Owners of small town gardens want a lawn that stays short without mowing it themselves. Our brand wants a battery-powered robotic lawn mower for them, made under contract. It works alone inside the boundary wire we already sell and drives itself back to our existing dock. Children and pets share the garden, so it must turn away at a light touch, and its blades must stop when it is lifted or when someone hits a clear STOP control. The owner sets the cutting height, hoses the machine down, and carries it with one hand.

Our dock offers a tongue 96 mm wide and 9 mm thick, sprung upward. Two contacts on its top, 17 mm apart, charge at 106 mm above the ground with 30 V, 2 A.

The maker is an injection moulder of garden appliances with a hand assembly line. Its largest press takes pieces up to 600 mm long, and it has no plastic welding.

| Need | Target or limit |
|---|---|
| Yearly volume | 30,000 |
| Factory cost | at most €180 |
| Length x width x height | at most 620 x 450 x 275 mm |
| Mass | at most 8.5 kg |
| Lawn | 300 m² |
| Run on a charge | 40 min at 60 W average, 25.2 V battery |
| Speed | at least 0.3 m/s |
| Slope | 40% |
| Cutting width | at least 160 mm |
| Cutting height | 25 mm or lower to 50 mm or higher, steps of 10 mm or finer |
| Contact force before it turns away | at most 20 N |
| Blades at rest after STOP or lifting | within 3 s |
| Water | IPX5 |
| Safety standard | EN 50636-2-107 |

## Design

**What the lawn asks for**

At the 8.5 kg limit the mower weighs 83 N. A 40% slope is 21.8 degrees, so climbing takes 83 x 0.371 = 31 N. I add a tenth of the weight, 8 N, for rolling in grass: 39 N in all. For roots and kerb edges I take jolts of 5 g. Forty minutes at 60 W is 40 Wh, so a pack of seven cells, 25.2 V and 2 Ah, holds enough at 50 Wh.

**Two driven wheels, two casters, one disc**

A steered axle needs a steering motor and room to turn. Two separately driven rear wheels steer by their difference in speed and turn on the spot. The casters' axles run 292 mm ahead of them, with the cutter between. I estimate the centre of gravity 90 mm ahead of the rear axle, so the driven wheels carry (292 - 90) / 292 = 69% of the weight on the level.

The gearmotors are 88 mm long and lie in line across the tail. Between them 112 mm is left, and the battery box takes 85. Behind the motors, the box would lengthen the tail by some 60 mm and the shell to about 600, the press's whole limit.

**Climbing on 212 mm wheels**

Each wheel needs 39 N x 0.106 m / 2 = 2.1 N m. The 100:1 planetary gearmotor gives 2.5 N m continuously and 5 at peak. At 33 rpm the mower runs at 0.37 m/s. Uphill a wheel carries about 32 N, or 160 N with the jolt, 26 mm out from the gearbox face. The gearbox supplier must confirm that load. A sintered hexagon hub carries the torque from the shaft's flat into the plastic wheel.

Each caster is one bent 8 mm stainless rod: stem, arm and axle. Downhill it carries about 18 N, or 90 N with the jolt, 33 mm sideways and 20 mm behind the arm's outer end. That makes 90 N x 39 mm = 3.5 N m there, or about 70 MPa, well under the yield of 304, about 205 MPa. Both sides use the same rod, which saves a second bending set-up and puts both arms on the same side.

**A cutter that moves up and down**

A brushless motor drives the disc directly at 2850 rpm with 0.18 N m. A belt would add bearings and wear. Four swinging blades of 0.8 mm steel yield when they hit a stone, where a rigid bar would pass the blow to the shaft. Each blade weighs about 3.5 g and pulls 0.0035 x 298² x 0.069 = 21 N on its screw. The screw runs in a brass insert whose flange lies above the disc, so the insert can't pull out downward.

To save cost, the height has no motor. A knob turns a screw with 45 mm lead, so the 40 mm range takes 320 degrees and the knob's line can point at one of nine ticks. An ordinary 3 mm lead would hold itself but needs 13 turns and a separate scale. The steep screw needs a detent: a ball plunger of at least 15 N in 45 degree notches at 20 mm holds about 0.3 N m, while a carrier of about 0.8 kg asks 0.06 at rest. In a 5 g jolt it asks 0.28, which leaves little to spare and is to be tested. One guide rod runs in a round bore, the other in a slot, so an error in their spacing doesn't bind them.

**A shell that feels**

A bumper with switches needs wires at the edge and misses a lift. Instead the whole shell floats on four rubber posts with ball heads. Each post yields at 2.4 N/mm, so a shift of 1.5 mm takes 4 x 2.4 x 1.5 = 14 N. Fences stop it at 5 mm along and 2 mm across. For lifting, each post stands on a plunger that rises 6 mm against a spring of about 4 N, an estimate to be tested. Hall sensors read one magnet at the nose and one at the tail through the deck, so no wire goes to the shell.

**One dry room**

Separate boxes for motors, boards and plugs would each need a seal and cable glands. I put them all in one chassis, a tub and a deck. Without welding, twelve screws close it over foam in a groove, and it can be opened again. Hard stops press the foam from 4 to 2.8 mm. The axle housings seal with O-rings and shaft seals, the moving motor cup with a rubber lip, and a membrane vent lets the chassis breathe. The shell's plungers stand in drained wells outside this room.

**Pieces for 30,000 a year**

This volume pays for injection moulds, which give bosses, ribs and clips in the same shot. A thermoformed shell would need them added by hand. Moulding asks for draft, even walls near 3 mm, and few slides. The longest piece, the shell, is about 540 mm, within the press's 600. Shell and cover are plain PP, which is light, cheap and tough. Tub, deck and wheels are PP with 30% glass for stiffness. Axle housings, motor cup, disc and charging block are glass-filled nylon. Lid, STOP key and wheel caps are ASA, which keeps its colour in sunlight. Blades and contacts are stamped, and the cutter hub is turned aluminium.

Motors, battery, bushes, shaft seals, O-rings, lead screw, rubber posts and standard fasteners are bought.

**STOP, lid and wiring**

The STOP key also latches the lid, so the knob can't be reached until STOP has been pressed. Hall switches read key and lid, and gates take the drive off all three motors whatever the controller does. The wheel windings stay shorted, which resists rolling on a slope, and a resistor brakes the disc. Pulling out a magnetic key opens the battery's main switch.

The main board lies over the battery, the keypad under the console and the coils for the boundary wire at the nose. The charging and sensor cables run along the tub in forks, and a slack loop goes to the cutter.

**Building and opening it**

The tub takes bushes, charging contacts, drives and casters. Cup seal, guide rods and the motor cup with its motor follow from above, then the boards. The deck arrives with its keypad and mounts. Knob, lid, battery, disc, wheels and shell go on last. The shell pulls off by hand; the battery comes out through a four-screw hatch.

**Check against the brief**

- Volume: not shown yet. The tooling suits it, but press and assembly hours must be worked out; line capacity is to be tested.
- Cost: not costed, so the €180 is open; bought pieces, moulding and assembly must be priced before release. Hand height setting, direct drive and the shared caster rod serve it.
- Size: met as drawn, about 547 x 406 x 247 mm. That leaves 73 mm of length for the nose bumper that the contact force asks for, 50 of them for its travel; its fit is to be checked.
- Mass: met as drawn, 7.4 kg. The nose bumper and the bar's lift sensing may add 1.1 kg at most.
- Lawn: to be tested. One charge sweeps 0.18 x 0.37 x 2400 = 160 m² before overlap.
- Run: met at the 60 W average, using 40 of 50 Wh. With all motors at rated current, about 116 W, it falls to 26 min.
- Speed: met, 0.37 m/s.
- Slope: torque met. Grip is to be tested; wet grass must give a friction coefficient of about 0.6 uphill, and about 0.7 to hold the mower back downhill, where the driven wheels carry less. If it gives less, the tyres need deeper lugs.
- Cutting width: met, 180 mm.
- Cutting height: met, 20 to 60 mm in steps of 5.
- Contact force: missed at full speed. A slow, straight push is sensed at 14 N, but at 0.37 m/s the mower carries 0.5 x 7.4 x 0.37² = 0.5 J. The posts absorb 0.12 J up to the fences and press with 48 N by then. Before release the nose needs a soft bumper that gives way first; as its force rises with travel, it needs at least 2 x 0.5 J / 20 N = 50 mm. Whether the dock's tongue still reaches the contacts past it, and what the drive's own push adds, must be checked. Corner hits are to be tested.
- Blade stop: missed for a lift by the rear bar, which has no sensor of its own. After STOP or a lift by the shell it is to be tested.
- IPX5 and EN 50636-2-107: to be tested, the standard once the bar senses a lift.
- Carrying: one hand takes the rear bar, with about 97 mm between its posts; grip and balance are to be tested.
- Boundary wire: the coils have their board at the nose; whether they read your wire and lead the mower home is to be tested.
- Dock: met as drawn, without the nose bumper. The funnel's throat is 99 mm wide, and its floor lies at 96.5 mm. A 9 mm tongue that charges at 106 has its underside at 97, so 0.5 mm is left. Tolerances of the floating shell and the tyres can use that up; their sum must be worked out, and the floor lowered to suit. With corners of 20 mm at the mouth, the throat would catch a square-edged tongue about 9 mm above the floor. I round the mouth to 7 mm, which leaves about 2 in the throat; at the tongue's edges, 48 mm from the middle, these corners rise less than 0.1 mm.

Other weak spots: a lift by the rear bar doesn't move the shell; only wheel currents and the inertial sensor show it. Before release the bar itself must sense the lift as soon as the tail rises, and stop the blades through the same gates as STOP. How far it gives, against what spring, and how a sensor in the dry room reads it have to be worked out. The model still lacks both this lift sensing and the soft nose bumper. An upward push of some 50 N on the guard can turn the steep height screw; a stronger ball plunger or a lock on the knob must prevent that. The ball sockets must hold the hanging chassis, yet release by hand. When the shell is lifted by one corner, one socket may carry nearly all of 7.4 x 9.81 = 73 N; before release, pull tests must show that each holds this and still comes off by hand.

design.py (build123d, millimetres) builds the pieces and their assembly, and ends with product, the parts list, where each made piece names the folder of its shop programs. Its other words: bodies: what moves as one, the first standing still; joins: how the copies of a body hold; joints: a tree, each at 0 in the pose drawn; stops: copies that meet at the end of a range; loops: pins that close a linkage; couples: gears, screws, belts and cables; followers: pushed along until they touch; rolls: how it runs on the floor; springs: their two ends; cables: drawn only; order: each copy with the way it comes from, and how far; show: about six seconds of the product at work; along: threaded on before the wire is fixed; yearly: how many are made in a year; spec: the ratings, loads, sizes and flows of such a product; drives: what moves each axis; tools: tool points with their payload; unit: two parts of one bought reducer or screw. Part 1 of 3:

FILE: design.py
"""X runs to its left, y from the nose to the tail, z up from the lawn."""

import math
from functools import cache

from build123d import *


# ---- Axes
AXLE_Y, WHEEL_R, WHEEL_X = 417, 106, 170
CUTTER_Y, CUT_R = 232, 90
CUT_HEIGHT, CUT_LOW, CUT_HIGH = 40, 20, 60
STEM_X, STEM_Y, TRAIL, CASTER_R = 112, 105, 20, 45

# ---- Cover: arches over DOME_BASE, as rows of y, half width, top, fullness
COVER_WALL, DOME_BASE = 2.5, 80
DOME = [(0, 166, 152, 2.7), (110, 185, 201, 4), (220, 179, 230, 5.6), (330, 172, 242, 6.6), (440, 159, 247, 7.2), (550, 146, 238, 7.4)]
# Its edge, from the nose over the front corner to the tail
COVER_EDGE = [(0, 15, 160), (35, 15, 160), (80, 17, 158), (122, 23, 153), (149, 32, 146), (168, 48, 135), (180, 71, 124), (184, 96, 115), (185, 116, 111),
              (185, 123, 110), (185, 125, 113), (184, 127, 123), (182, 132, 139), (178, 145, 159), (173, 170, 177), (170, 208, 191), (168, 255, 206), (164, 310, 218),
              (157, 370, 228), (147, 425, 234), (139, 470, 236), (132, 498, 236), (127, 513, 236), (109, 521, 240), (75, 526, 241), (35, 529, 241), (0, 529, 241)]
TABS = [(94, 48), (157, 114), (136, 172), (149, 220), (143, 276), (137, 324), (129, 440)]
TAB_W, TAB_T, TAB_BARB, TAB_GRIP, SNAP_PLAY = 10, 1.8, 0.7, 13, 0.25
TAB_DATUM, TAB_FLOAT = 220, 1.5  # the pair at this y places the cover; the others float lengthwise in their slots

# ---- Shell: stations from the nose to the tail. Each has the skirt's foot (x, y), the skirt's top, two shoulders and the
# root of the upper wall (x, y, z), the top of that wall (x, y), and the edge of the console surround (x, y).
SHELL_WALL, SKIRT_Z, ROOF_GAP = 2.8, 42, 6
STATIONS = [
    ((0, 1), (0, 5, 75), (0, 8.5, 81), (0, 13, 138), (0, 24, 155), (0, 42), (0, 137)),
    ((35, 1), (35, 5, 75), (35, 8.5, 81), (35, 13, 138), (35, 24, 155), (35, 42), (20, 137)),
    ((82, 3.5), (81, 7.5, 75), (81, 11, 81), (80, 15.5, 136), (78, 26, 152), (75, 44), (42, 138)),
    ((125, 9), (124, 13, 75), (123, 16.5, 81), (121, 22, 133), (116, 32, 147), (112, 48), (62, 141)),
    ((159, 22), (156, 25, 75), (154, 28, 81), (149, 33, 128), (141, 42, 141), (135, 56), (78, 145)),
    ((182, 42), (179, 44, 75), (176, 46, 81), (171, 50, 121), (159, 57, 131), (151, 69), (90, 150)),
    ((194, 67), (190, 68, 75), (186.5, 69, 81), (184, 70, 113), (171, 74, 120), (161, 83), (99, 155)),
    ((200, 94), (196.5, 94, 75), (193, 94, 81), (191, 94, 107), (177, 96, 112), (167, 100), (105, 160)),
    ((201.5, 112), (198, 112, 75), (195, 112, 81), (193, 112, 104), (178, 112, 109), (168, 113), (109, 165)),
    ((202, 120), (198.5, 120, 75), (195.5, 120, 81), (193.5, 120, 103), (178, 120, 108), (168, 121), (112, 169)),
    ((202, 125), (198.5, 125, 75), (195, 124, 82), (188, 125, 96), (178, 127, 102), (168, 129), (114, 173)),
    ((202, 134), (199, 134, 74), (195, 134, 84), (187, 134, 97), (177, 136, 101), (168, 139), (116, 178)),
    ((202, 163), (198.5, 163, 74), (194.5, 163, 84), (185, 163, 97), (175, 163, 101), (166, 164), (120, 189)),
    ((199, 200), (195.5, 200, 74), (191.5, 200, 84), (182, 200, 97), (171, 200, 101), (163, 200), (124, 208)),
    ((194.5, 238), (191, 238, 74), (187, 238, 84), (177, 238, 97), (166, 238, 101), (160, 236), (128, 236)),
    ((190, 268), (186.5, 268, 74), (182.5, 268, 84), (173, 268, 97), (163, 268, 101), (158, 260), (128, 258)),
    ((188, 280), (184.5, 281, 75), (180.5, 281, 85), (172, 281, 98), (162, 280, 102), (157, 270), (128, 270)),
    ((193, 283), (190, 285, 79), (185, 284, 92), (174, 283, 106), (161.5, 282, 112), (156.5, 278), (128, 279)),
    ((203, 289), (198.5, 296, 86), (191, 289, 108), (176, 284, 122), (161, 283, 128), (156, 287), (127, 288)),
    ((203, 299), (195.5, 302, 128), (189, 296, 138), (175, 291, 149), (159, 290, 154), (155, 298), (127, 299)),
    ((203, 320), (194, 314, 162), (187, 309, 168), (174, 305, 175), (157, 304, 179), (153.5, 315), (126, 315)),
    ((203, 345), (193, 336, 192), (186, 332, 197), (172, 329, 202), (154, 328, 205), (151.5, 336), (124, 336)),
    ((202, 370), (192, 364, 212), (185, 362, 217), (170, 360, 221), (151, 360, 222), (148, 363), (122, 362)),
    ((201, 400), (190.5, 398, 223), (183, 397, 227), (167, 397, 229), (146, 397, 226), (143, 397), (120, 395)),
    ((200, 435), (189, 435, 224), (181, 435, 228), (163, 434, 229.5), (139, 433, 228.5), (136, 433), (118, 428)),
    ((195, 473), (184, 470, 224), (176, 468, 228), (158, 465, 229.5), (134, 463, 230), (131, 462), (114, 455)),
    ((180, 504), (169, 498, 224), (162, 494, 228), (148, 490, 229.5), (128, 486, 230), (125, 485), (106, 476)),
    ((149, 526), (142, 518, 224), (138, 514, 228), (131, 509, 229.5), (121, 504, 230), (118, 502), (94, 489)),
    ((113, 541), (110, 531, 224), (108, 527, 228), (106, 523, 229.5), (102, 517, 230), (100, 514), (74, 497)),
    ((75, 547), (74, 537, 224), (73, 533, 228), (72, 528, 229.5), (71, 522, 230), (70, 519), (50, 501)),
    ((35, 550), (35, 540, 224), (35, 536, 228), (35, 531, 229.5), (35, 525, 230), (35, 522), (24, 503)),
    ((0, 550), (0, 540, 224), (0, 536, 228), (0, 531, 229.5), (0, 525, 230), (0, 522), (0, 503))]
SHELL_BLENDS = [3.5, 8, 9, 7, 5, 0, 0, 4]
SURROUND_W, DISH_DEPTH, OPENING_SCALE, OPENING_SHIFT = 13, 19, (0.58, 0.79), 66
ARCH = [(311, 54), (313, 90), (316, 127), (323, 152), (338, 175), (358, 194), (384, 208), (415, 213), (443, 212), (462, 206), (482, 199), (510, 196.5), (570, 196)]
CHIN_Z, CHIN_Y, NOTCH_Z, NOTCH_X = 51, 36, 57, 76
WINDOW_W, WINDOW_H, WINDOW_Z, WINDOW_R = 116, 59, 117.5, 7  # the corners shrink to 1.9 in the funnel's throat, and clear the tongue's square edges
RIM_EARS, RIM_EAR_Z, RIM_EAR_T = (68, 36), 132, 2.6
SPLASH_X, SPLASH_Y, SPLASH_Z = 96, (365, 470), 198
NOSE_RIBS, ROOF_RIBS = (38, 66), [((122, 18), (122, 62), 143), ((128, 206), (180, 206), 198), ((128, 290), (180, 290), 214)]
SHELL_MAGNETS, RING_MAGNET = [(120, 161), (469, 204)], (12, 4, 4)  # y and z of each seat; outside, bore, height
PANEL_SCREWS, PANEL_TOP = [(38, 527), (114, 494)], 204

# ---- Rear panel: its outline at the top, and how far each level (z) stands out from it
PANEL = [(0, 536), (30, 536), (70, 533), (105, 528), (123, 521), (126, 503), (128, 482)]
PANEL_LEVELS = [(66, 10), (96, 13), (103, 8.5), (190, 6), (196, 1.2), (PANEL_TOP, 0)]
PANEL_RECESS, PANEL_RIBS = (120, 152), (0, 38, 76)

# ---- Lid and STOP key
CONSOLE_Z, LID_WALL = 206, 2.5
LID_PLAN = [(0, 185), (22, 185), (44, 189), (57, 204), (64, 235), (67, 285), (66, 340), (62, 400), (58, 433), (46, 449), (20, 452), (0, 452)]
LID_TOP = [(180, 219), (240, 229.5), (320, 239), (400, 244.5), (450, 246)]
LID_SEAM, LID_HINGE, LID_OPEN, LID_STOP_Y = 401, (200, 212), 75, 202.3
LUG_X, LUG_T, LUG_R, CHEEK_T, PIN_D, PIN_L = 33, 4.2, 4.5, 2.6, 3, 80
LID_EDGE_Z, LID_REST, SAFETY_D, SAFETY_H = CONSOLE_Z + 1, (44, 390), 13.7, 29
LID_COIL, LID_WIRE, LID_TURNS, LID_LEG, LID_LEG_ANGLES = 7, 1.2, 10, 26, (-4.3, 19)
KEY_HINGE, KEY_TRAVEL, KEY_SPRING_Y = (391, 234), 8, 435
TRAY_X, TRAY_EDGE, TRAY_TOP = 30.4, [(384.5, 212), (393.5, 212), (399.7, 214.3), (402, 232)], 238.5  # the key's hinge frame: half width, lower edge, top
TOOTH_W, TOOTH_Y, CATCH_Z = 16, 398.45, 213.2
KEY_SPRING_Z, KEY_MAGNET_Z = 232, 214
KEY_SPRING = (9.6, 0.8, KEY_SPRING_Z - CONSOLE_Z)  # outside, wire, fitted length

# ---- Drive wheel, along its axle from the middle of the tread
TREAD_R, RIM_R, TREAD_IN, TREAD_OUT, LUGS = 100.5, 95, -16, 15, 16
CAP_R, CAP_CROWN, CAP_WALL, DISH_R, FAN_R, FAN_STEP = 94.6, 23, 2.2, 76.5, 62.5, 5
TONGUE = [(-100, -55, 0), (29, -25, 15), (29, 25, 15), (-100, 55, 0)]
CAP_PANEL = [(-76, -25, 8), (-40, -24, 150), (10, -15, 6), (10, 15, 6), (-40, 24, 150), (-76, 25, 8)]
HOOK_R, HOOK_W, HUB_AF, HUB_Z = 84, 12, 17, (-10, 6)
CAP_SEAT = TREAD_OUT - 1

# ---- Caster
ROD_D, ROD_BEND, ROD_ARM, ROD_ARM_Z, ROD_TOP, ROD_END = 8, 12, 33, 95, 147.5, 18
CASTER_HALF, CASTER_TREAD, CASTER_DRUM, CASTER_SCREW_R, CASTER_GROOVES = 23, 19, 38, 25, 16
EAR_Z, BUSH_D, COLLAR_D, COLLAR_L = 116, 10, 16, 6
COLLAR_BORE, COLLAR_PIN = 8.1, 2.5
CASTER_BORE, CASTER_JOINT = (-13, 12.6), -8
STEM_COLLAR, AXLE_COLLAR = EAR_Z - 1, CASTER_BORE[0] - 1.1  # their thrust faces

# ---- Chassis
WALL, RIM_Z, DECK_Z, HUMP_Z = 3, 142, 152, 184
NOSE_FLOOR, MID_FLOOR, BAY_FLOOR = 118, 100, 50
NOSE_PLAN = [(75, 78, 16), (78, 200, 16)]
MID_PLAN = [(30, 150, 90), (76, 166, 30), (104, 205, 30), (106, 300, 30), (94, 372, 16)]
BAY_TOP, BAY_BOTTOM = [(98, 322, 14), (120, 374, 14), (120, 460, 14), (98, 491, 14)], [(102, 351, 14), (118, 387, 14), (118, 458, 14), (96, 488, 14)]
SEAL_LINE = [(80, 73, 18), (83, 168, 14), (109, 203, 30), (111, 330, 20), (125, 370, 20), (125, 463, 18), (102, 496, 18)]
HUMP_PLAN, CONSOLE_PLAN = [(64, 180, 20), (64, 296, 20), (92, 342, 20), (92, 474, 20)], [(52, 210, 12), (52, 455, 12)]
SEAL_W, SEAL_T, SEAL_SQUEEZE = 4.2, 4, 1.2
VENT_AT, VENT_D, FORKS, FORK_Z = (-72, 384), 8, [(68, 215), (68, 295)], 117
RIM_SCREWS = [(55, 63.5), (92.5, 146), (119.5, 250), (127, 347), (134.5, 458), (30, 505.5)]
HATCH_PLAN = [(49, 360, 10), (51, 372, 3.5), (60, 372, 5.5), (60, 463, 5.5), (51, 463, 3.5), (49, 477, 10)]
HATCH_T, HATCH_SCREWS, HATCH_NOTCH = 3, [(54, 378), (54, 457)], (-55, 397)
BOX_PLAN, BOX_TOP, BATTERY, BATTERY_Z, BATTERY_LEAD_Y = [(39.5, 379.5, 2), (39.5, 454.5, 2)], 106.5, (76, 72, 42), 61, 442.5
HATCH_SEAL, HATCH_GAP, BATTERY_PAD = (-1.1, 4.5, 3), 2, (70, 36, 5)  # edges from the box, thickness
BAR_POST, BAR_Z, BAR_X, BAR_Y, BAR_HOLES = (55, 507), (58, 74), 63, (511, 524), 8
CONTACT_W, CONTACT_T, CONTACT_R, CONTACT_LEGS, CONTACT_BENDS = 11, 0.4, 1.5, (4, 4.8, 19.1, 6.5, 2.2), (-37, 82, -45)
CONTACT_SLIT, CONTACT_HOLE = (4.4, 1.2), 4.3  # where the slit starts, its width
BLOCK_PLAN, BLOCK_Z, BLOCK_RAMP, BLOCK_SCREW, BLOCK_DRAIN, BLOCK_PANEL = [(34, 68, 4), (34, 110, 4)], 106, 5, (26, 87), (26, 97), (33, 10, 98)
BAR_SEAT, BLOCK_SEAT, WIRE_D, CONTACT_AT, TERMINAL_L, TERMINAL_STUD, THIN_NUT, LUG_RING_T = 70, 113.5, 1.8, (8.5, 101), 8, 10, 2, 0.75
CONTACT_Z, TERMINAL_Z = NOSE_FLOOR - THIN_NUT - CONTACT_T, NOSE_FLOOR + WALL + 1

# ---- Wheel drive: distances from the centre plane
SEAT_X, HOUSING_X, HOUSING_SIDE, HOUSING_SCREW = 128, 147, 64, 24
HOUSING_RING, RING_GROOVE, RING_LEAD = (47, 1.5), (1.4, 3.8), (1.2, 20)  # the O-ring; its groove, from and to this depth in the seat; length and angle of the seat's lead-in
GEARMOTOR_D, GEARMOTOR_L, GEARMOTOR_PCD, AXLE_D, AXLE_FLAT = 42, 88, 35, 10, 4
MOTOR_FACE = HOUSING_X - WALL
AXLE_END = WHEEL_X + HUB_Z[1] - 0.5 - MOTOR_FACE

# ---- Cutter, above the blades' underside
DISC_R, PIVOT_R, BLADE_W, BLADE_T, BLADE_HEEL, HUB_SCREW_R = 61, 54, 15, 0.8, 8, 15
DISC_Z, DISC_SEAT, GUARD_Z, GUARD_WALL = 1.2, 9, 22, 2.5
GUARD_PLAN = [(0, 152, 110), (52, 169, 60), (90, 180, 20), (105, 235, 120), (97, 319, 13), (0, 298, 200)]
GUARD_GAP = (82, 12)
BLADE_HOLE, BLADE_LAND, BLADE_BEVEL = 5.8, 0.1, 20
BLADE_SCREW, BLADE_SCREW_SOCKET = (9, 2.6, 5.5, 8), (3, 1.8)  # head, its height, shoulder, thread length; hexagon, depth
INSERT_HOLE, INSERT_L, INSERT_FLANGE = 5.6, 8.2, (8, 1.2)  # the knurl, 6.3 across, melts 0.35 into the hole's wall
HUB_STEPS, SET_SCREW_Z = [(14, DISC_SEAT - 4), (40, DISC_SEAT), (18, DISC_SEAT + 5), (0, GUARD_Z)], 18  # diameter from that height up
CUP_R, CUP_Z, CUP_TOP, GUARD_SCREW_R = 38, GUARD_Z + GUARD_WALL, 112, 31.5
CUTTER_MOTOR_D, CUTTER_MOTOR_L, CUTTER_PCD, CUTTER_FACE, SPINDLE_D = 52, 56, 36, 33.5, 8
CUP_FLOOR, SPINDLE_SEAL_Z = CUTTER_FACE - WALL, GUARD_Z + 1
MOTOR_RING = (44, 1.5)
GUIDE_AT, GUIDE_D, GUIDE_L, SLIDER_Z, SLIDER_BORE, SLIDER_FLOAT = (40, 277), 8, 100, (CUP_TOP - 19, CUP_TOP + 15), 8.2, 1
SLEEVE_R, SLEEVE_L, CUP_SEAL_L, CLAMP_RING, CLAMP_SCREW_R = 45, 7, 8.2, (105, 83, 1.2), 49
LIP_R = CUP_R - 0.7  # the cup seal's free bore

# ---- Height screw: a steep helix, 320 degrees from 20 to 60, held by a detent every 5. At each end of its thread the nut meets a washer, so a hard turn of the knob loads the screw alone.
LEAD_Y, LEAD, JOURNAL_D, NUT_L, NUT_FLANGE, NUT_SCREW, WASHER_T, CLIP_T = 292, 45, 8, 18, 3.5, 14, 1.6, 0.7
LEAD_Z = (CUT_LOW + CUP_TOP - NUT_L, CUT_HIGH + CUP_TOP + NUT_FLANGE)
CLIP_Z = (LEAD_Z[0] - WASHER_T - CLIP_T, LEAD_Z[1] + WASHER_T)
KNOB_R, KNOB_H, KNOB_Z, SQUARE, SQUARE_L, CUT_STEP = 22, 15, CONSOLE_Z + 0.5, 6, 9, 5
KNOB_TICKS = LEAD // CUT_STEP
DETENT_D, DETENT_L, DETENT_BALL, DETENT_STROKE, DETENT_X, DETENT_Z, NOTCH_R = 8, 16, 4.5, 1.5, KNOB_R + 0.3, CONSOLE_Z + 7, KNOB_R - 2.1

# ---- Shell mounts: all four stand outside the sealed chassis, over drained wells
MOUNTS, MOUNT_SCREW, WELL_Z, DRAIN_D, LIFT, BUMP, FLOAT, FENCE_H = [(113, 166), (75, 513)], 20, 134, 9, 6, 17.5, (2, 5), 32  # the shell floats so far across and along
POST_Z, POST_L, POST_D, POST_PLATE, POST_STUD, POST_NUT = 159, 15, 15, 1.5, 10, 4
BALL_Z, BALL_D, SOCKET_Z, SOCKET_D = 183, 8, 180, 14
LIFT_SPRING = (15.4, 0.9, DECK_Z - WELL_Z - 2.5)  # outside, wire, fitted length
PLUNGER_D, GATE_FLAT = 18.4, 0.6  # the plunger's flange; on it and on the safety key, a flat so deep keeps the gate's vestige off the bore

# ---- Boards: middle (y), underside (z), size, screws from the middle
BOARD_T = 1.6
MAIN_Y, MAIN_Z, MAIN_SIZE, MAIN_SCREW = 417, 132, (116, 88), (36, 34)
KEYPAD_Y, KEYPAD_Z, KEYPAD_SIZE, KEYPAD_SCREWS = 379, 199.9, (88, 142), [(38, -38), (38, -4), (38, 40), (0, -46), (0, 2)]
SENSOR_Y, SENSOR_Z, SENSOR_SIZE, SENSOR_SCREW = 126, 143, (104, 40), (24, 14)
MAT_Y, BUTTONS, LAMP_AT = 357, [(-20, -8.5), (0, -8.5), (20, -8.5), (-20, 8.5), (20, 8.5)], (0, 8.5)
SWITCH_H, SWITCH_AIR, KEY_WEB = 1.5, 0.4, 0.5  # ALPS SKQG, 0.25 of travel
SAFETY_AT, LID_MAGNET, KEY_MAGNET = (30, 326), (-30, 326), (28, 439)
# Sockets: the middle of each on its board. The battery's is underneath, and is plugged before the board goes in
MAIN_PLUGS = {"battery": (10, 29), "charger": (22, -37), "right motor": (-52, 14), "left motor": (52, 14), "cutter": (-14, -38), "sensors": (-52, -16), "keypad": (52, -13)}
KEYPAD_PLUG, SENSOR_PLUG, PLUG_H = (12, 28), (0, 14), 6

# Thread-forming screws: pilot hole, clearance hole, boss
SMALL, LARGE = (2.2, 3.3, 6.5), (2.7, 3.9, 8)


def slope(angle):
    return math.tan(math.radians(angle))


def around(r, count, start=0):
    """Points evenly spaced on a circle."""
    return [(r * math.cos(math.radians(start + k * 360 / count)), r * math.sin(math.radians(start + k * 360 / count))) for k in range(count)]


def paired(points):
    """Each point and its mirror image on the other side."""
    return [(side * p[0], *p[1:]) for p in points for side in ((-1, 1) if p[0] else (1,))]


def corners(at, y=0):
    return paired([(at[0], y - at[1]), (at[0], y + at[1])])


def keypad_screws(y=0):
    return paired([(x, y + dy) for x, dy in KEYPAD_SCREWS])


def whole(half):
    """A symmetric outline from its left half."""
    return [*half, *((-p[0], *p[1:]) for p in half[::-1] if p[0])]


def oblong(w, h, r=0, x=0, y=0):
    return [(x + i * w / 2, y + j * h / 2, r) for i, j in ((1, -1), (1, 1), (-1, 1), (-1, -1))]


def corner(points, k):
    """The directions into and out of a corner, the angle between them, and the way outward."""
    before, at, after = (Vector(*points[i % len(points)][:2]) for i in (k - 1, k, k + 1))
    a, b = (at - before).normalized(), (after - at).normalized()
    return a, b, math.atan2(a.cross(b).Z, a.dot(b)), Vector(a.Y + b.Y, -a.X - b.X).normalized()


def grown(points, grow):
    """Corners (x, y, radius), anticlockwise, moved outward by grow."""
    moved = []
    for k, (x, y, *r) in enumerate(points):
        _, _, turn, out = corner(points, k)
        reach = grow / math.cos(turn / 2)
        moved.append((x + out.X * reach, y + out.Y * reach, max(r[0] + math.copysign(1, turn) * grow, 0.3) if any(r) else 0))
    return moved


def outline(points, z=0, grow=0):
    """A closed wire through such corners."""
    bends, edges = [], []
    for k, (x, y, r) in enumerate(grown(points, grow)):
        a, b, turn, out = corner(points, k)
        tip, run = Vector(x, y, z), r * abs(math.tan(turn / 2))
        bends.append((tip - a * run, tip - out * math.copysign(r / math.cos(turn / 2) - r, turn), tip + b * run, r))
    for k, (start, middle, end, r) in enumerate(bends):
        edges += [Edge.make_three_point_arc(start, middle, end)] if r else []
        edges.append(Edge.make_line(end, bends[(k + 1) % len(bends)][0]))
    return Wire(edges)


def eased(solid, z, r):
    """Rounds the edges that lie at height z."""
    return solid.fillet(r, solid.edges().filter_by_position(Axis.Z, z - 0.01, z + 0.01)) if r else solid


def prism(points, z0, z1, draft=1, grow=0, edge=0):
    """An outline drawn from its root at z0 to z1; it narrows by the draft, and its far edge may be rounded."""
    if not draft:
        return eased(Solid.extrude(Face(outline(points, z0, grow)), (0, 0, z1 - z0)), z1, edge)
    return eased(Solid.make_loft([outline(points, z0, grow), outline(points, z1, grow - abs(z1 - z0) * slope(draft))], True), z1, edge)


def post(d, z0, z1, at=(0, 0), draft=0.6):
    """A boss or core pin of diameter d at its root z0."""
    base = Plane((at[0], at[1], z0), x_dir=(1, 0, 0), z_dir=(0, 0, z1 - z0))
    return Solid.make_cone(d / 2, d / 2 - abs(z1 - z0) * slope(draft), abs(z1 - z0), base) if draft else Solid.make_cylinder(d / 2, abs(z1 - z0), base)


def pin(d, z0, z1, at=(0, 0)):
    return post(d, z0, z1, at, 0)


def bore(d, mouth, floor, at=(0, 0)):
    """A cored hole, of diameter d half way down."""
    return post(d + abs(floor - mouth) * slope(0.65), mouth, floor, at, 0.65)


def cross_pin(d, x0, x1, at):
    """A cylinder along x through (y, z)."""
    return Plane.YZ * pin(d, x0, x1, at)


def rib(a, b, z0, z1, t=2, draft=0.6):
    """A rib from a to b, t thick at its root z0."""
    way = Vector(b[0] - a[0], b[1] - a[1])
    return Location((a[0], a[1], 0), math.degrees(math.atan2(way.Y, way.X))) * prism(oblong(way.length, t, 0, way.length / 2), z0, z1, draft)


def turned(profile):
    """A body of revolution about z from corners (r, z, radius)."""
    return Solid.revolve(Plane.XZ * Face(outline(profile)), 360, Axis.Z)


def spun(solid, count, start=0):
    return [solid.rotate(Axis.Z, start + k * 360 / count) for k in range(count)]


def twins(solids):
    return [s for solid in solids for s in (solid, solid.mirror(Plane.YZ))]


def through(rows, at):
    """The values of the smooth curve through rows, at a place along their first column."""
    weights = [math.prod((at - b[0]) / (a[0] - b[0]) for b in rows if b is not a) for a in rows]
    return [sum(w * row[k] for w, row in zip(weights, rows)) for k in range(1, len(rows[0]))]


def curve(points):
    """The cubic spline with these control points."""
    spans = len(points) - 3
    return Edge.make_bspline(points, [0, 0, 0, *range(spans + 1), spans, spans, spans], 3)


def inward(line, by):
    """A half outline, nose to tail, moved toward its middle."""
    ways = [Vector(1, 0), *(Vector(b[0] - a[0], b[1] - a[1]).normalized() for a, b in zip(line, line[2:])), Vector(-1, 0)]
    ways[1], ways[-2] = ways[0], ways[-1]
    return [(p[0] - w.Y * by, p[1] + w.X * by) for p, w in zip(line, ways)]


def banded(bands, closed=False):
    """A symmetric solid whose skin is lofted band by band through half lines; its first and last lines are flat unless it closes on itself."""
    faces = [f for band in bands for f in Shell.make_loft([Wire([curve(line)]) for line in band], len(band) == 2).faces()]
    ends = [] if closed else [Face(Wire(twins([curve(line)]))) for line in (bands[0][0], bands[-1][-1])]
    return Solid(Shell([*twins(faces), *ends])).fix()


def blended(lines, blends):
    """Straight bands between the lines, and a rounded band at each inner line."""
    bands, last = [], lines[0]
    for before, line, after, blend in zip(lines, lines[1:], lines[2:], blends):
        runs = [min(blend, 0.45 * (a - p).length, 0.45 * (b - p).length) for a, p, b in zip(before, line, after)]
        start, end = ([p + (q - p).normalized() * run for p, q, run in zip(line, side, runs)] for side in (before, after))
        bands += [[last, start], [start, [(a + p * 2 + b) / 4 for a, p, b in zip(start, line, end)], end]][:2 if blend else 1]
        last = end
    return [*bands, [last, lines[-1]]]


def sunk(lines, depth):
    """The net of lines that lies depth under the given one."""
    def normal(j, i):
        return (lines[j + 1][i + 1] - lines[j][i]).cross(lines[j + 1][i] - lines[j][i + 1]).normalized()

    def shift(j, i):
        i = min(max(i, 1), len(lines[0]) - 2)
        beside, move = [normal(b, a) for b in (j - 1, j) for a in (i - 1, i) if 0 <= b < len(lines) - 1], Vector()
        for _ in range(6):
            move += sum((n * (-depth - move.dot(n)) for n in beside), Vector()) / len(beside)
        return move

    moves = [[shift(j, i) for i in range(len(line))] for j, line in enumerate(lines)]
    return [[p + Vector(m.X * bool(p.X), m.Y, m.Z) for p, m in zip(line, row)] for line, row in zip(lines, moves)]


# ---- Cover and shell

def dome_row(y, depth):
    half, top, full = through(DOME, y)
    return half - depth, top - DOME_BASE - depth * math.hypot(1, through(DOME, y + 1)[1] - top), full


def dome_z(x, y, depth=0):
    """The height of the cover's top face, or of the face depth under it."""
    half, high, full = dome_row(y, depth)
    return DOME_BASE + high * (1 - (abs(x) / half) ** full) ** (1 / full)


@cache
def dome(depth):
    sections = []
    for y in range(-10, 551, 70):
        half, high, full = dome_row(y, depth)
        turns = [(math.cos(a), math.sin(a)) for a in (k * math.pi / 28 + 0.1 * math.sin(k * math.pi / 7) for k in range(29))]
        points = [(half * c / (r := (abs(c) ** full + abs(s) ** full) ** (1 / full)), y, DOME_BASE + high * s / r) for c, s in turns]
        sections.append(Wire([Edge.make_spline(points, parameters=list(range(29))), Edge.make_line(points[-1], points[0])]))
    return Solid.make_loft(sections)


@cache
def cover_trim():
    """A funnel that crosses the dome squarely at the cover's edge."""
    def level(p):
        half, high, full = dome_row(p.Y, 0)
        return ((abs(p.X) / half) ** full + (abs(p.Z - DOME_BASE) / high) ** full) ** (1 / full)

    edge = [Vector(p) for p in COVER_EDGE]
    normals = [Vector(*(level(p + step) - level(p - step) for step in (Vector(1, 0, 0), Vector(0, 1, 0), Vector(0, 0, 1)))).normalized() for p in edge]
    inner, outer = ([p + n * by for p, n in zip(edge, normals)] for by in (-8, 6))
    flat = lambda line, size, z: [Vector(p.X * size, 270 + (p.Y - 270) * size, z) for p in line]
    lines = [flat(inner, 0.85, DOME_BASE + 10), inner, outer, flat(outer, 1.12, 290)]
    return banded(list(zip(lines, lines[1:])))


def surround(grow, z0, z1):
    """The outline of the console surround, drawn up from z0 to z1."""
    line = inward([s[6] for s in STATIONS], -grow)
    return banded([[[Vector(*p, z) for p in line] for z in (z0, z1)]])


@cache
def shell_lines(depth):
    """The shell's feature lines from the skirt to the console opening, depth under its outside."""
    edge = [s[6] for s in STATIONS]
    opening = [(x * OPENING_SCALE[0], y * OPENING_SCALE[1] + OPENING_SHIFT) for x, y in edge]
    feet = [Vector(*s[0], SKIRT_Z) for s in STATIONS]
    lines = [[p + (p - Vector(s[1])) * (10 / (s[1][2] - SKIRT_Z)) for p, s in zip(feet, STATIONS)],
             *([Vector(s[k]) for s in STATIONS] for k in (1, 2, 3, 4)),
             *([Vector(x, y, dome_z(x, y, under)) for x, y in line] for line, under in (([s[5] for s in STATIONS], ROOF_GAP), (inward(edge, -0.5), ROOF_GAP), (edge, 0), (inward(edge, SURROUND_W), 0))),
             [Vector(x, y, dome_z(x, y) - DISH_DEPTH) for x, y in opening]]
    if not depth:
        return lines
    inner = sunk(lines, depth)
    return [[Vector(p.X, p.Y, SKIRT_Z - 11) for p in inner[0]], *inner[1:-1], [p - Vector(0, 0, 1.07 * depth) for p in lines[-1]]]


@cache
def shell_core():
    """All that lies under the middle of the shell's wall."""
    lines = shell_lines(SHELL_WALL / 2)
    bands = blended(lines, SHELL_BLENDS)
    lip = [p + (p - q) * 0.1 for p, q in zip(lines[-1], lines[-2])]
    foot = [Vector(p.X, p.Y, SKIRT_Z - 20) for p in lines[0]]
    return banded([[foot, lines[0]], *bands[:-1], [bands[-1][0], lip], [lip, [Vector(p.X * 0.9, 316 + (p.Y - 316) * 0.9, 195) for p in lip]]])


@cache
def skirt_cut(rise=0):
    """All that lies under the shell's lower edge: the chin, the notch, the skirt and the wheel arches."""
    side = [(-60, 0), (-60, CHIN_Z), (CHIN_Y, CHIN_Z), (CHIN_Y + 8, SKIRT_Z), (ARCH[0][0] - 10, SKIRT_Z)]
    back = [ARCH[-1], (610, ARCH[-1][1]), (610, 0), side[0]]
    edges = [*Wire.make_polygon(side, False).edges(), Edge.make_three_point_arc(side[-1], (ARCH[0][0] - 3, SKIRT_Z + 4.5), ARCH[0]), Edge.make_spline(ARCH), *Wire.make_polygon(back, False).edges()]
    notch = prism(whole([(NOTCH_X + 10, CHIN_Z - 6), (NOTCH_X - 2, NOTCH_Z, 3)]), 60, -25, 0)
    return Pos(0, -rise / 2, rise) * (Plane.YZ * Solid.extrude(Pos(0, 0, -270) * Face(Wire(edges)), (0, 0, 540)) + Plane.XZ * notch)


def nose_window(grow=0):
    return Plane.XZ * prism(oblong(WINDOW_W, WINDOW_H, WINDOW_R, 0, WINDOW_Z), 60, -25, 0, grow)


def tab_seat(x, y):
    """The height of the seat on the shell that a tab of the cover stands on."""
    return round(min(dome_z(x + 4, y + dy, COVER_WALL) for dy in (-8, 8)) - 3)


def slot_length(y):
    return TAB_W + (0.4 if y == TAB_DATUM else 2 * TAB_FLOAT)


def make_cover():
    """The yellow cover, with the tabs that clip it to the shell."""
    tabs = []
    for x, y in TABS:
        seat = tab_seat(x, y)
        catch = seat - TAB_GRIP - SNAP_PLAY
        barb = Plane.XZ * prism([(x - 0.86, catch), (x - 0.8, catch - 4), (x + 0.2, catch - 4), (x + 0.9 + TAB_BARB, catch - 0.8), (x + 0.9 + TAB_BARB, catch)], -y - TAB_W / 2, -y + TAB_W / 2, 0)
        point = across([(y + side * (TAB_W / 2 - inset), z) for side, inset, z in ((-1, 0.2, catch), (-1, 1.7, catch - 4), (1, 1.7, catch - 4), (1, 0.2, catch))], 200)
        tabs.append(prism(oblong(TAB_T + TAB_BARB + 0.2, TAB_W + 4, 0, x + TAB_BARB / 2, y), seat, seat + 24, -0.55) + prism(oblong(TAB_T + 0.2, TAB_W, 0, x, y), seat, catch, 0.6) + (barb & point))
    with BuildPart() as cover:
        add(dome(0) & cover_trim())
        add([dome(COVER_WALL) - twins(tabs), surround(0.9, 150, 260)], mode=Mode.SUBTRACT)
    return cover.part


def nose_rib(x):
    return rib((x, -3), (x, 11.5), CHIN_Z + 8, 87, 1.1, -0.55)


def make_shell():
    """The floating grey body with its sills, fenders and console surround."""
    outside, inside = (blended(shell_lines(depth), SHELL_BLENDS) for depth in (0, SHELL_WALL))
    skin = banded([*outside, [outside[-1][-1], inside[-1][-1]], *inside, [inside[0][0], outside[0][0]]], closed=True)
    hanging = [post(SOCKET_D + 4, SOCKET_Z, 250, at, -0.6) - post(SOCKET_D, SOCKET_Z, 250, at) for at in MOUNTS]
    hanging += [post(LARGE[2] - 1, z, z + 45, at, -0.6) - post(LARGE[0] + 0.15, z, z + 26, at) for at, z in [(RIM_EARS, RIM_EAR_Z), *((at, PANEL_TOP) for at in PANEL_SCREWS)]]
    hanging += [prism(oblong(7, slot_length(y) + 6.2, 1.5, x + 0.3, y), tab_seat(x, y) - TAB_GRIP, tab_seat(x, y) + 16, -0.6) for x, y in TABS]
    # A splash rib between wheel and console, and ribs behind the skirt, under the sills and under the roof
    hanging.append(rib(*((SPLASH_X, y) for y in SPLASH_Y), SPLASH_Z, 250, 1.2, -0.55))
    outer, inner, deep = (inward([s[0] for s in STATIONS], by) for by in (-4, 9.5, 22))
    hanging += [rib(outer[k], (deep if k in (11, 14) else inner)[k], CHIN_Z + 8, 140, 1.1, -0.55) for k in (2, 3, 4, 5, 6, 7, 11, 12, 13, 14, 15)]
    hanging += [nose_rib(x) for x in NOSE_RIBS] + [rib(a, b, z, 250, 1.2, -0.55) for a, b, z in ROOF_RIBS]
    # The nose rim's ear stops against this one
    hanging.append(rib((RIM_EARS[0], 12), (RIM_EARS[0], RIM_EARS[1] - 6.06), RIM_EAR_Z - 4, 175, 1.4, -0.55))
    middle = [nose_rib(0), *(post(SMALL[2] + 0.5, z, 250, (0, y), -0.6) - post(SMALL[0] + 0.15, z, z + 22, (0, y)) for y, z in SHELL_MAGNETS)]
    seats = [prism(oblong(7, slot_length(y) + 7, 1.5, x + 0.3, y), tab_seat(x, y), tab_seat(x, y) - 22, -0.6) for x, y in TABS]
    # The rear socket and the splash rib hang lower than the wheel arch
    spared = [pin(SOCKET_D + 6, SOCKET_Z - 2, 210, MOUNTS[1]), rib((SPLASH_X, SPLASH_Y[0] - 3), (SPLASH_X, SPLASH_Y[1] + 3), SPLASH_Z - 2, 220, 6, 0)]
    with BuildPart() as left:
        add(skin)
        add(Compound(hanging) & shell_core())
        add(Compound(seats) - shell_core())
        add(tab_slots(), mode=Mode.SUBTRACT)
    with BuildPart() as shell:
        add(Solid(Shell(twins(left.faces().filter_by(lambda face: face.center().X > 0)))).fix())
        add(Compound(middle) & shell_core())
        # The front magnet's long boss is cored from above, under the cover
        add([skirt_cut() - twins(spared), nose_window(), post(3.4, SHELL_MAGNETS[0][1] + 10, 210, (0, SHELL_MAGNETS[0][0]), -0.6)], mode=Mode.SUBTRACT)
    return shell.part


def tab_slots():
    """The slot for each tab of the cover, and the room over its seat."""
    return [prism(oblong(TAB_T + 1.1, slot_length(y), 0, x - 0.45, y), tab_seat(x, y) - TAB_GRIP - 1, tab_seat(x, y) + 1, -0.6)
            + prism(oblong(TAB_T + 2.6, slot_length(y) + 4, 0, x - 0.1, y), tab_seat(x, y), tab_seat(x, y) + 16, -0.6) for x, y in TABS]


def nose_ring(inset, back=0, y=None):
    """Half a line round the nose window, inset from its edge: flush with the nose and back behind it, or at y."""
    w, h, r = WINDOW_W / 2 - inset, WINDOW_H / 2 - inset, WINDOW_R - 0.6 * inset
    half = [(0, -h), (15, -h), (w - 1.35 * r, -h), (w - 0.72 * r, -h), (w - 0.26 * r, 0.26 * r - h), (w, 0.72 * r - h), (w, 1.3 * r - h), (w, -8)]
    half += [(x, -z) for x, z in half[::-1]]
    face = lambda x, z: 8.7 + (z - 81) * 0.079 + max(z - 135, 0) * 0.42 + (x / 60) ** 2 * 1.5
    return [Vector(x, y or face(x, WINDOW_Z + z) + back, WINDOW_Z + z) for x, z in half]


def make_nose_rim():
    """The funnel for the dock's tongue, 96 x 9 and sprung upward: its sides centre the tongue, and its floor lifts it to the contacts. Two slotted ears screw it to the shell."""
    lines = [nose_ring(0.5), nose_ring(1.8), nose_ring(7.5, y=24), nose_ring(8.5, y=47), nose_ring(6.2, y=47), nose_ring(5, y=26), nose_ring(0.3, 2.8)]
    x, y = RIM_EARS
    ear = Plane.XZ * prism(oblong(28, RIM_EAR_T, 0, x - 6, RIM_EAR_Z - RIM_EAR_T / 2), -16, -y - 6, 0.55, (y - 16) * slope(0.55)) - prism([(WINDOW_W / 2 - 0.95, 0), (90, 0), (90, y - 6), (WINDOW_W / 2 - 0.6, y - 6)], 120, 140, 0)
    with BuildPart() as rim:
        add(banded(list(zip(lines, lines[1:] + lines[:1])), closed=True))
        add(Compound(twins([ear])) - banded([[nose_ring(1, y=15), nose_ring(6.2, y=25)], [nose_ring(6.2, y=25), nose_ring(7.5, y=47)]]))
        add([prism(oblong(LARGE[1], 20, 1.9, x, y + 8), RIM_EAR_Z - 5, RIM_EAR_Z + 2, 0) for x, y in paired([RIM_EARS])], mode=Mode.SUBTRACT)
    return rim.part


@cache
def panel_room(depth):
    """All that lies inside the rear panel's outside, less depth. The recess is sunk across the tail only."""
    low, high = PANEL_RECESS
    levels = sorted([(z, out, 0) for z, out in PANEL_LEVELS] + [(z, through(PANEL_LEVELS[2:4], z)[0], sink) for z, sink in ((low, 0), (low + 3, 2), (high - 3, 2), (high, 0))])
    wires = []
    for k, (z, out, sink) in enumerate(levels):
        z += depth * ((k == len(levels) - 1) - (k == 0))
        half = [(x * (1 + 0.35 * out / PANEL[-1][0]), -y - (out - sink) * (y > PANEL[-1][1])) for x, y in PANEL]
        half = [(x, -y, z) for x, y in inward([*half, (half[-1][0] + 2, -460), (0, 0), (0, 0)], depth)[:-3]]
        half[-1] = (half[-1][0], PANEL[-1][1] - depth, z)
        line = curve([*((-x, y, z) for x, y, z in half[:0:-1]), *half[1:]])
        wires.append(Wire([line, Edge.make_line(line @ 1, line @ 0)]))
    return Solid.make_loft(wires, True)


def make_rear_panel():
    """The tail under the shell's band, with its recess and ribbed bumper; four slotted tabs screw it to the shell."""
    tabs = [Plane.XZ * prism(oblong(w, 3, 0, x + shift, PANEL_TOP - 1.5), -540, 7 - y, 0.6, (540 - y) * slope(0.6)) for (x, y), w, shift in zip(PANEL_SCREWS, (18, 26), (0, 5))]
    with BuildPart() as panel:
        add(panel_room(0))
        add(panel_room(SHELL_WALL), mode=Mode.SUBTRACT)
        add(twins((Compound(tabs) & panel_room(SHELL_WALL / 2)).solids()))
        add(Compound([Plane.XZ * prism(oblong(1.3, 32, 0, x, PANEL_LEVELS[0][0] + 18), -536, -552, -0.6) for x, _ in paired([(x, 0) for x in PANEL_RIBS])]) & panel_room(SHELL_WALL / 2))
        add([prism(oblong(LARGE[1], 20, 1.9, x, y - 8), PANEL_TOP - 5, PANEL_TOP + 2, 0) for x, y in paired(PANEL_SCREWS)], mode=Mode.SUBTRACT)
    return panel.part


# ---- Lid and STOP key

def lid_z(x, y, depth=0):
    return through(LID_TOP, y)[0] - depth - 2 * (x / 60) ** 2


@cache
def console_cap(depth):
    """Lid and STOP key as one body, depth under their outside: a wall, a bevel and a crowned top."""
    def line(inset, z):
        return [Vector(x, y, z(y)) for x, y in inward(LID_PLAN, depth + inset)]

    knee, crest = line(0.6, lambda y: lid_z(0, y, 8 + 0.4 * depth)), line(8.5, lambda y: lid_z(0, y, 0.4 * depth - 4))
    foot = [Vector(*p, CONSOLE_Z - 4 - depth) for p in inward(LID_PLAN, depth - 0.3)]
    arches = [[(x, y, lid_z(x, y, depth)) for x in (80, 0, -80)] for y in range(170, 471, 60)]
    crown = Solid.make_loft([Wire([Edge.make_three_point_arc(*a), *Wire.make_polygon([a[2], (-80, a[0][1], 190), (80, a[0][1], 190), a[0]], False).edges()]) for a in arches])
    return banded([[foot, knee], [knee, crest], [crest, [Vector(p.X, p.Y, 260) for p in crest]]]) & crown


def across(side, half):
    """An outline in y and z, drawn across from -half to half."""
    return Plane.YZ * prism(side, -half, half, 0)


def lid_space():
    return across([(150, LID_EDGE_Z), (LID_SEAM - 0.5, LID_EDGE_Z), (LID_SEAM - 1.1, 260), (150, 260)], 90)


def lid_notches(rise=0):
    """The STOP key's hinge frame passes through the lid's rear wall."""
    return twins([prism(oblong(25, 14, 0, TRAY_X - 1.5, LID_SEAM), 195, TRAY_TOP + 0.6 + rise, 1)])


def lid_window(back=LID_SEAM + 1):
    """The STOP key's tooth lies on its sill."""
    return Plane.XZ * prism(oblong(TOOTH_W + 3, 7, 0, 0, CATCH_Z + 3.5), 5 - LID_SEAM, -back, -1)


def lid_holes():
    """Through cheek and wall on each side: the pin is driven in from the left, and out from the right."""
    return twins([cross_pin(PIN_D + 0.2, LUG_X + LUG_T / 2 - 1, PIN_L / 2, LID_HINGE) + cross_pin(PIN_D + 0.5, PIN_L / 2, 58, LID_HINGE)])


def hinge_cheeks(y0, y1, z):
    return twins([prism(oblong(CHEEK_T, y1 - y0, 0, LUG_X + (LUG_T + CHEEK_T) / 2 + 0.5, (y0 + y1) / 2), z, 250, -0.55)])


def make_lid():
    """The console's lid: hinged in front, with a window behind by which the STOP key holds it down. Two ribs meet the console if it is leant on; a post carries its magnet."""
    inside = [*hinge_cheeks(180, 210, CONSOLE_Z + 1.5), *twins([rib(LID_REST, (70, LID_REST[1]), LID_EDGE_Z + 0.2, 250, 1.6, -0.55)]), post(11, LID_EDGE_Z, 250, LID_MAGNET, -0.55)]
    with BuildPart() as lid:
        add(console_cap(0) & lid_space())
        add([console_cap(LID_WALL) & Pos(0, -LID_WALL, 0) * across([(150, 190), (LID_SEAM - 1.3, 190), (LID_SEAM - 2, 260), (150, 260)], 90), *lid_notches(), lid_window()], mode=Mode.SUBTRACT)
        add(Compound(inside) & console_cap(LID_WALL / 2))
        add([*lid_holes(), pin(8.1, LID_EDGE_Z, LID_EDGE_Z + 3, LID_MAGNET), post(7, LID_EDGE_Z, 236, LID_MAGNET)], mode=Mode.SUBTRACT)
    return lid.part


def key_edge():
    """The lower edge of the STOP key's walls, from the front: it swings clear of the lid, and comes down flat on the console."""
    y, z = KEY_HINGE
    landed = z - (z - CONSOLE_Z) / math.cos(math.radians(KEY_TRAVEL))
    return [(LID_SEAM + 0.9, TRAY_EDGE[-1][1]), *((at, landed + (at - y) * slope(KEY_TRAVEL)) for at in (LID_SEAM + 5, 480))]


def key_tray():
    """The STOP key's hinge frame, which reaches forward under the lid. Its tooth's underside lies square to the line from the pivot, so that the lid cannot lever it out."""
    (front, low), (heel, _), (back, high), (rear, top) = TRAY_EDGE
    side = across([(front - 1, low), *TRAY_EDGE[1:], (rear + 1.5, top), (rear + 1.5, TRAY_TOP), (front - 1, TRAY_TOP, 4)], TRAY_X + 1)
    room = prism(oblong(2 * (TRAY_X - 3), 30, 1, 0, front + 18), low + WALL, 250, -0.55) + prism(oblong(2 * (TRAY_X - 3) - 0.2, 30, 0, 0, heel + 15), low + WALL, low - 1, 0.55)
    tip = low + (TOOTH_Y - heel) * (high - low) / (back - heel)
    tooth = across([(heel - 2, low), (heel, low), (TOOTH_Y, tip), (TOOTH_Y - 0.05, tip + 0.6), (TOOTH_Y - 2.4, tip + 3), (heel - 2, low + WALL)], TOOTH_W)
    return (side & prism(oblong(2 * TRAY_X, 30, 3, 0, front + 15), low, 250, 0.55)) - room + (tooth & prism(oblong(TOOTH_W, 30, 0, 0, heel), low, low + 8, 2))

def make_stop_key():
    """The red key. Its pivot lies ahead of it and just under its face, so a press anywhere, up to 45 degrees from plumb, rocks it down:
    the tooth swings forward out of the lid, and the magnet comes from 12 to 5 mm over its switch."""
    inside, edge = [post(11, KEY_MAGNET_Z, 250, KEY_MAGNET, -0.55), post(10, KEY_SPRING_Z, 250, (0, KEY_SPRING_Y), -0.55), post(7.4, KEY_SPRING_Z, KEY_SPRING_Z - 4, (0, KEY_SPRING_Y))], key_edge()
    brow = edge[0][1]
    with BuildPart() as key:
        add(console_cap(0))
        add(console_cap(LID_WALL) & across([(390, 190), (480, 190), (480, 260), (LID_SEAM + 3.4, 260), (LID_SEAM + 3.7, brow), (390, brow)], 90), mode=Mode.SUBTRACT)
        add(across([*edge, (480, 260), (LID_SEAM + 1.2, 260)], 90), mode=Mode.INTERSECT)
        add([key_tray(), *(s for feature in inside for s in (feature & console_cap(LID_WALL / 2)).solids())])
        add([cross_pin(PIN_D + 0.2, -PIN_L / 2, PIN_L / 2, KEY_HINGE), pin(8.1, KEY_MAGNET_Z - 1, KEY_MAGNET_Z + 3, KEY_MAGNET), post(7, KEY_MAGNET_Z, 242, KEY_MAGNET), post(5, KEY_SPRING_Z - 5, 242, (0, KEY_SPRING_Y))], mode=Mode.SUBTRACT)
    return key.part


def lid_spring_legs():
    """Where each leg leaves the coil, and its direction. The coil's axis is x."""
    half = LID_TURNS * (LID_WIRE + 0.1) / 2 + 0.3
    ways = [Vector(0, math.cos(math.radians(a)), math.sin(math.radians(a))) for a in LID_LEG_ANGLES]
    return [(Vector(-side * half, -side * w.Z * LID_COIL / 2, side * w.Y * LID_COIL / 2), w) for side, w in zip((-1, 1), ways)]


def make_lid_spring():
    """A torsion spring that throws the lid open; its coils are drawn as a ring."""
    legs = lid_spring_legs()
    half = legs[0][0].X + LID_WIRE / 2 + 0.02
    with BuildPart() as spring:
        add(cross_pin(LID_COIL + LID_WIRE + 0.04, -half, half, (0, 0)) - cross_pin(LID_COIL - LID_WIRE - 0.04, -half, half, (0, 0)))
        add([Solid.make_cylinder(LID_WIRE / 2, LID_LEG, Plane(root, z_dir=way)) for root, way in legs])
    return spring.part


def coil(outer, wire, length):
    with BuildPart() as spring:
        with BuildSketch():
            Circle(outer / 2)
            Circle(outer / 2 - wire, mode=Mode.SUBTRACT)
        extrude(amount=length)
    return spring.part


def make_key_spring():
    return coil(*KEY_SPRING)


def make_safety_key():
    """A plug with a magnet, which closes the reed switch of the main switch: without it the battery is off. It lies in its socket, and reaches up to the shut lid, which keeps it there."""
    flat = oblong(SAFETY_D, 2, 0, 0, SAFETY_D / 2 - GATE_FLAT + 1)
    with BuildPart() as key:
        add([pin(SAFETY_D, 0, 3), post(SAFETY_D, 3, 10, draft=1), prism(oblong(12.6, 3, 1), 10, SAFETY_H, 1, edge=0.6)])
        add([pin(8.1, 0, 3), post(7.2, 3, 7.5), prism(flat, 0, 3, 0), prism(flat, 3, 10, -1)], mode=Mode.SUBTRACT)
    return key.part


def flatted(d, flat, z0, z1):
    """A round with one flat, that far from its axis toward +x."""
    return pin(d, z0, z1) - prism(oblong(d, d, 0, flat + d / 2), z0, z1, 0)


def make_knob():
    """Sets the cutting height; screwed onto the square of the lead screw. The detent's ball drops into its nine notches, and its line points at one of the console's nine ticks."""
    high = KNOB_H
    with BuildPart() as knob:
        add(turned([(0, 0), (KNOB_R + 0.05, 0), (KNOB_R - 0.1, high, 1.5), (0, high)]))
        add(spun(prism([(NOTCH_R, 0, 1), (NOTCH_R + 5, -5), (NOTCH_R + 5, 5)], 0, high + 1, -0.55), KNOB_TICKS), mode=Mode.SUBTRACT)
        add(turned([(6.5, 0), (KNOB_R - 3.4, 0), (KNOB_R - 3.6, high - 2.6), (6.8, high - 2.6)]), mode=Mode.SUBTRACT)
        add([prism(oblong(SQUARE + 0.25, SQUARE + 0.25, 0.5), 0, SQUARE_L, 0.55), pin(3.4, SQUARE_L, high), post(6.6, high, SQUARE_L + 3, draft=2), prism(oblong(13, 1.5, 0, -12.5), high, high - 0.5, 5)], mode=Mode.SUBTRACT)
    return knob.part


def make_keypad():
    """A silicone mat whose bead seals the console; five keys and a window for the lamp rise through it. Each key hangs in a thin web, and its flat underside clicks the switch after 0.65 of its 0.8 stroke."""
    base, tip = 1.3, SWITCH_H + SWITCH_AIR
    pocket = turned([(0, 0), (7.8, 0), (7.7, base - KEY_WEB), (4.9, base - KEY_WEB), (4.8, tip), (0, tip)])
    with BuildPart() as mat:
        add([prism(oblong(64, 38, 5), 0, base, 0), ring(oblong(64, 38, 5), -2.2, -0.4, base, 1.95, 20)])
        add([Pos(*at) * turned([(0, 0), (6, 0), (5.8, 6.5, 1.2), (0, 6.5)]) for at in [*BUTTONS, LAMP_AT]])
        add([*(Pos(*at) * pocket for at in BUTTONS), post(9.7, 0, 5.3, LAMP_AT, 2)], mode=Mode.SUBTRACT)
    return mat.part


# ---- Drive wheel

def make_wheel():
    """A drum with a closed inner face, six ribs and a hexagon socket for its hub."""
    inner, web = TREAD_IN, TREAD_IN + WALL
    with BuildPart() as wheel:
        add(turned([(2.75, HUB_Z[1]), (12.5, HUB_Z[1]), (12.5, HUB_Z[1] + WALL, 1), (2.75, HUB_Z[1] + WALL)]))
        add(turned([(0, web), (17, web), (18, inner), (RIM_R - 0.4, inner), (RIM_R, TREAD_OUT - 1), (RIM_R - 2.4, TREAD_OUT - 1), (RIM_R - 3, web, 1.5), (20.5, web), (19.5, web + WALL), (12.8, web + WALL), (12.5, HUB_Z[1]), (0, HUB_Z[1])]))
        add(spun(rib((11.5, 0), (RIM_R - 1.5, 0), web - 1, HUB_Z[1], 2.2) - post(36.2, inner, web + 0.01, draft=18), 6, 30))
        add(prism(around(HUB_AF / math.sqrt(3), 6), HUB_Z[1], web - 1, -0.55, 0.03), mode=Mode.SUBTRACT)
        add(spun(prism(oblong(3.4, HOOK_W + 0.4, 0, HOOK_R - 0.7), inner, web + 1, -2), 3), mode=Mode.SUBTRACT)
    return wheel.part


def make_tyre():
    """The tread, moulded onto the wheel; two rows of lugs, staggered."""
    lug = [(TREAD_R - 2, -3.2), (WHEEL_R, -1.7), (WHEEL_R, 1.7), (TREAD_R - 2, 3.2)]
    with BuildPart() as tyre:
        add(turned([(RIM_R - 0.4, TREAD_IN), (TREAD_R - 0.5, TREAD_IN, 1.5), (TREAD_R, 0), (TREAD_R - 0.3, TREAD_OUT), (RIM_R, TREAD_OUT), (RIM_R, TREAD_OUT - 1)]))
        add(spun(prism(lug, 0, -2.5) + prism(lug, 0, TREAD_OUT - 0.3), LUGS))
        add(spun(prism(lug, 0, 2.5) + prism(lug, 0, TREAD_IN + 3), LUGS, 180 / LUGS))
    return tyre.part


def cap_crown(depth, low):
    rim, top = (CAP_R, TREAD_OUT + 1.5 - depth), (0, CAP_CROWN - depth)
    half = Wire([Edge.make_tangent_arc(top, (1, 0), rim), *Wire.make_polygon([rim, (CAP_R, low), (0, low), top], False).edges()])
    return Solid.revolve(Plane.XZ * Face(half), 360, Axis.Z)


def make_wheel_cap():
    """The yellow cap: a dished ring with a fan of ribs round a raised tongue; three hooks hold it in the wheel."""
    floor, hub = CAP_CROWN - 8.5, CAP_CROWN - 4.5

    def dish(depth):
        ring = turned([(0, hub - depth), (FAN_R + 0.2 * depth, floor - depth), (DISH_R + 14 + 0.2 * depth, floor + 8.5 - depth), (DISH_R + 14 + 0.2 * depth, 30), (0, 30)])
        return ring - prism(TONGUE, CAP_CROWN + 8, floor - 6, -38, -7 - 1.2 * depth)

    blade = Solid.make_loft([Plane.YZ * outline([(-w, z - 0.6), (w, z - 0.6), (w / 2, z + high), (-w / 2, z + high)], r) for r, z, w, high in ((27, hub - 1.75, 0.95, 1), (FAN_R - 2, floor + 0.14, 0.8, 0.5))], True)
    groove = prism(CAP_PANEL, CAP_CROWN + 1, floor, 3) - prism(CAP_PANEL, CAP_CROWN + 1, floor, -3, -2)
    catch = TREAD_IN - SNAP_PLAY
    hook = prism(oblong(1.8, HOOK_W, 0, HOOK_R), catch, CAP_SEAT + 1, -0.55) + Plane.XZ * prism([(HOOK_R - 0.9, catch), (HOOK_R - 0.8, catch - 3), (HOOK_R + 0.2, catch - 3), (HOOK_R + 1.8, catch - 0.7), (HOOK_R + 1.8, catch)], -HOOK_W / 2, HOOK_W / 2, 0)
    with BuildPart() as cap:
        add(cap_crown(0, 5))
        add(dish(0) - [blade.rotate(Axis.Z, k * FAN_STEP) for k in range(-26, 27)], mode=Mode.SUBTRACT)
        add(groove - cap_crown(0.7, 4), mode=Mode.SUBTRACT)
        add((cap_crown(CAP_WALL, 4) & pin(2 * DISH_R + 6, 0, 30)) - dish(CAP_WALL), mode=Mode.SUBTRACT)
        add(turned([(DISH_R + 2, 0), (CAP_R + 1, 0), (CAP_R + 1, CAP_SEAT + 0.03), (DISH_R + 2, CAP_SEAT - 0.25)]), mode=Mode.SUBTRACT)
        add(spun(hook, 3))
    return cap.part


def make_wheel_hub():
    """Carries the torque from the flat of the shaft to the wheel's hexagon."""
    with BuildPart() as hub:
        with BuildSketch():
            RegularPolygon(HUB_AF / 2, 6, major_radius=False)
            fillet(vertices(), 1)
        extrude(amount=HUB_Z[1] - HUB_Z[0])
        add(flatted(AXLE_D + 0.06, AXLE_FLAT + 0.03, 0, HUB_Z[1] - HUB_Z[0]), mode=Mode.SUBTRACT)
    return hub.part


def make_axle_housing():
    """Carries a gearmotor and its shaft seal; its shoulder pushes the O-ring past the seat's lead-in. z runs outward from the tub's seat."""
    face, top, shoulder = MOTOR_FACE - SEAT_X, HOUSING_X - SEAT_X, -RING_GROOVE[0]
    square, screws = oblong(HOUSING_SIDE, HOUSING_SIDE, 6), corners((HOUSING_SCREW, HOUSING_SCREW))
    with BuildPart() as housing:
        add([prism(square, 0, top, 1, edge=2), turned([(0, top), (13.5, top), (13.4, top + 7.3), (0, top + 7.3)])])
        add(prism(square, 0, face, 1, -2.4), mode=Mode.SUBTRACT)
        add(turned([(21.1, face), (21.5, -9), (23, -9), (23.45, -8), (23.55, shoulder), (24.6, shoulder), (24.9, face)]))
        add([post(7.6, face, 6, at) for at in screws])
        add([pin(18.1, face, top), turned([(0, top), (10.86, top), (10.94, top + 6.6), (11.3, top + 7.3), (0, top + 7.3)])], mode=Mode.SUBTRACT)
        add([*(bore(LARGE[1], top, 6, at) for at in screws), *(pin(4.5, face, top, at) for at in around(GEARMOTOR_PCD / 2, 4))], mode=Mode.SUBTRACT)
    return housing.part


# ---- Caster

def rod_path():
    """The corners of the caster rod, from the top of its stem to the end of its axle."""
    return [Vector(0, 0, ROD_TOP), Vector(0, 0, ROD_ARM_Z), Vector(-ROD_ARM, 0, ROD_ARM_Z), Vector(-ROD_ARM, TRAIL, CASTER_R), Vector(ROD_END, TRAIL, CASTER_R)]


def rod_holes():
    """The middle and the direction of the hole for each collar's pin."""
    return [(Vector(0, 0, STEM_COLLAR - COLLAR_L / 2), Vector(1, 0, 0)), (Vector(AXLE_COLLAR - COLLAR_L / 2, TRAIL, CASTER_R), Vector(0, 1, 0))]


def make_caster_rod():
    with BuildPart() as rod:
        with BuildLine():
            FilletPolyline(*rod_path(), radius=ROD_BEND)
        with BuildSketch(Plane.XY.offset(ROD_TOP)):
            Circle(ROD_D / 2)
        sweep()
        chamfer([e for f in rod.faces().filter_by(GeomType.PLANE) for e in f.edges()], 0.5)
        add([Plane(at, z_dir=way) * pin(COLLAR_PIN, -ROD_D, ROD_D) for at, way in rod_holes()], mode=Mode.SUBTRACT)
    return rod.part


def make_collar():
    """Slid over the rod and pinned: a thrust face under the ear, and another beside the wheel."""
    with BuildPart() as collar:
        Cylinder(COLLAR_D / 2, COLLAR_L, align=(Align.CENTER, Align.CENTER, Align.MIN))
        Hole(COLLAR_BORE / 2)
        chamfer(collar.edges().filter_by(GeomType.CIRCLE).group_by(Axis.Z)[-1], 0.5)
        add(cross_pin(COLLAR_PIN, -COLLAR_D, COLLAR_D, (0, COLLAR_L / 2)), mode=Mode.SUBTRACT)
    return collar.part
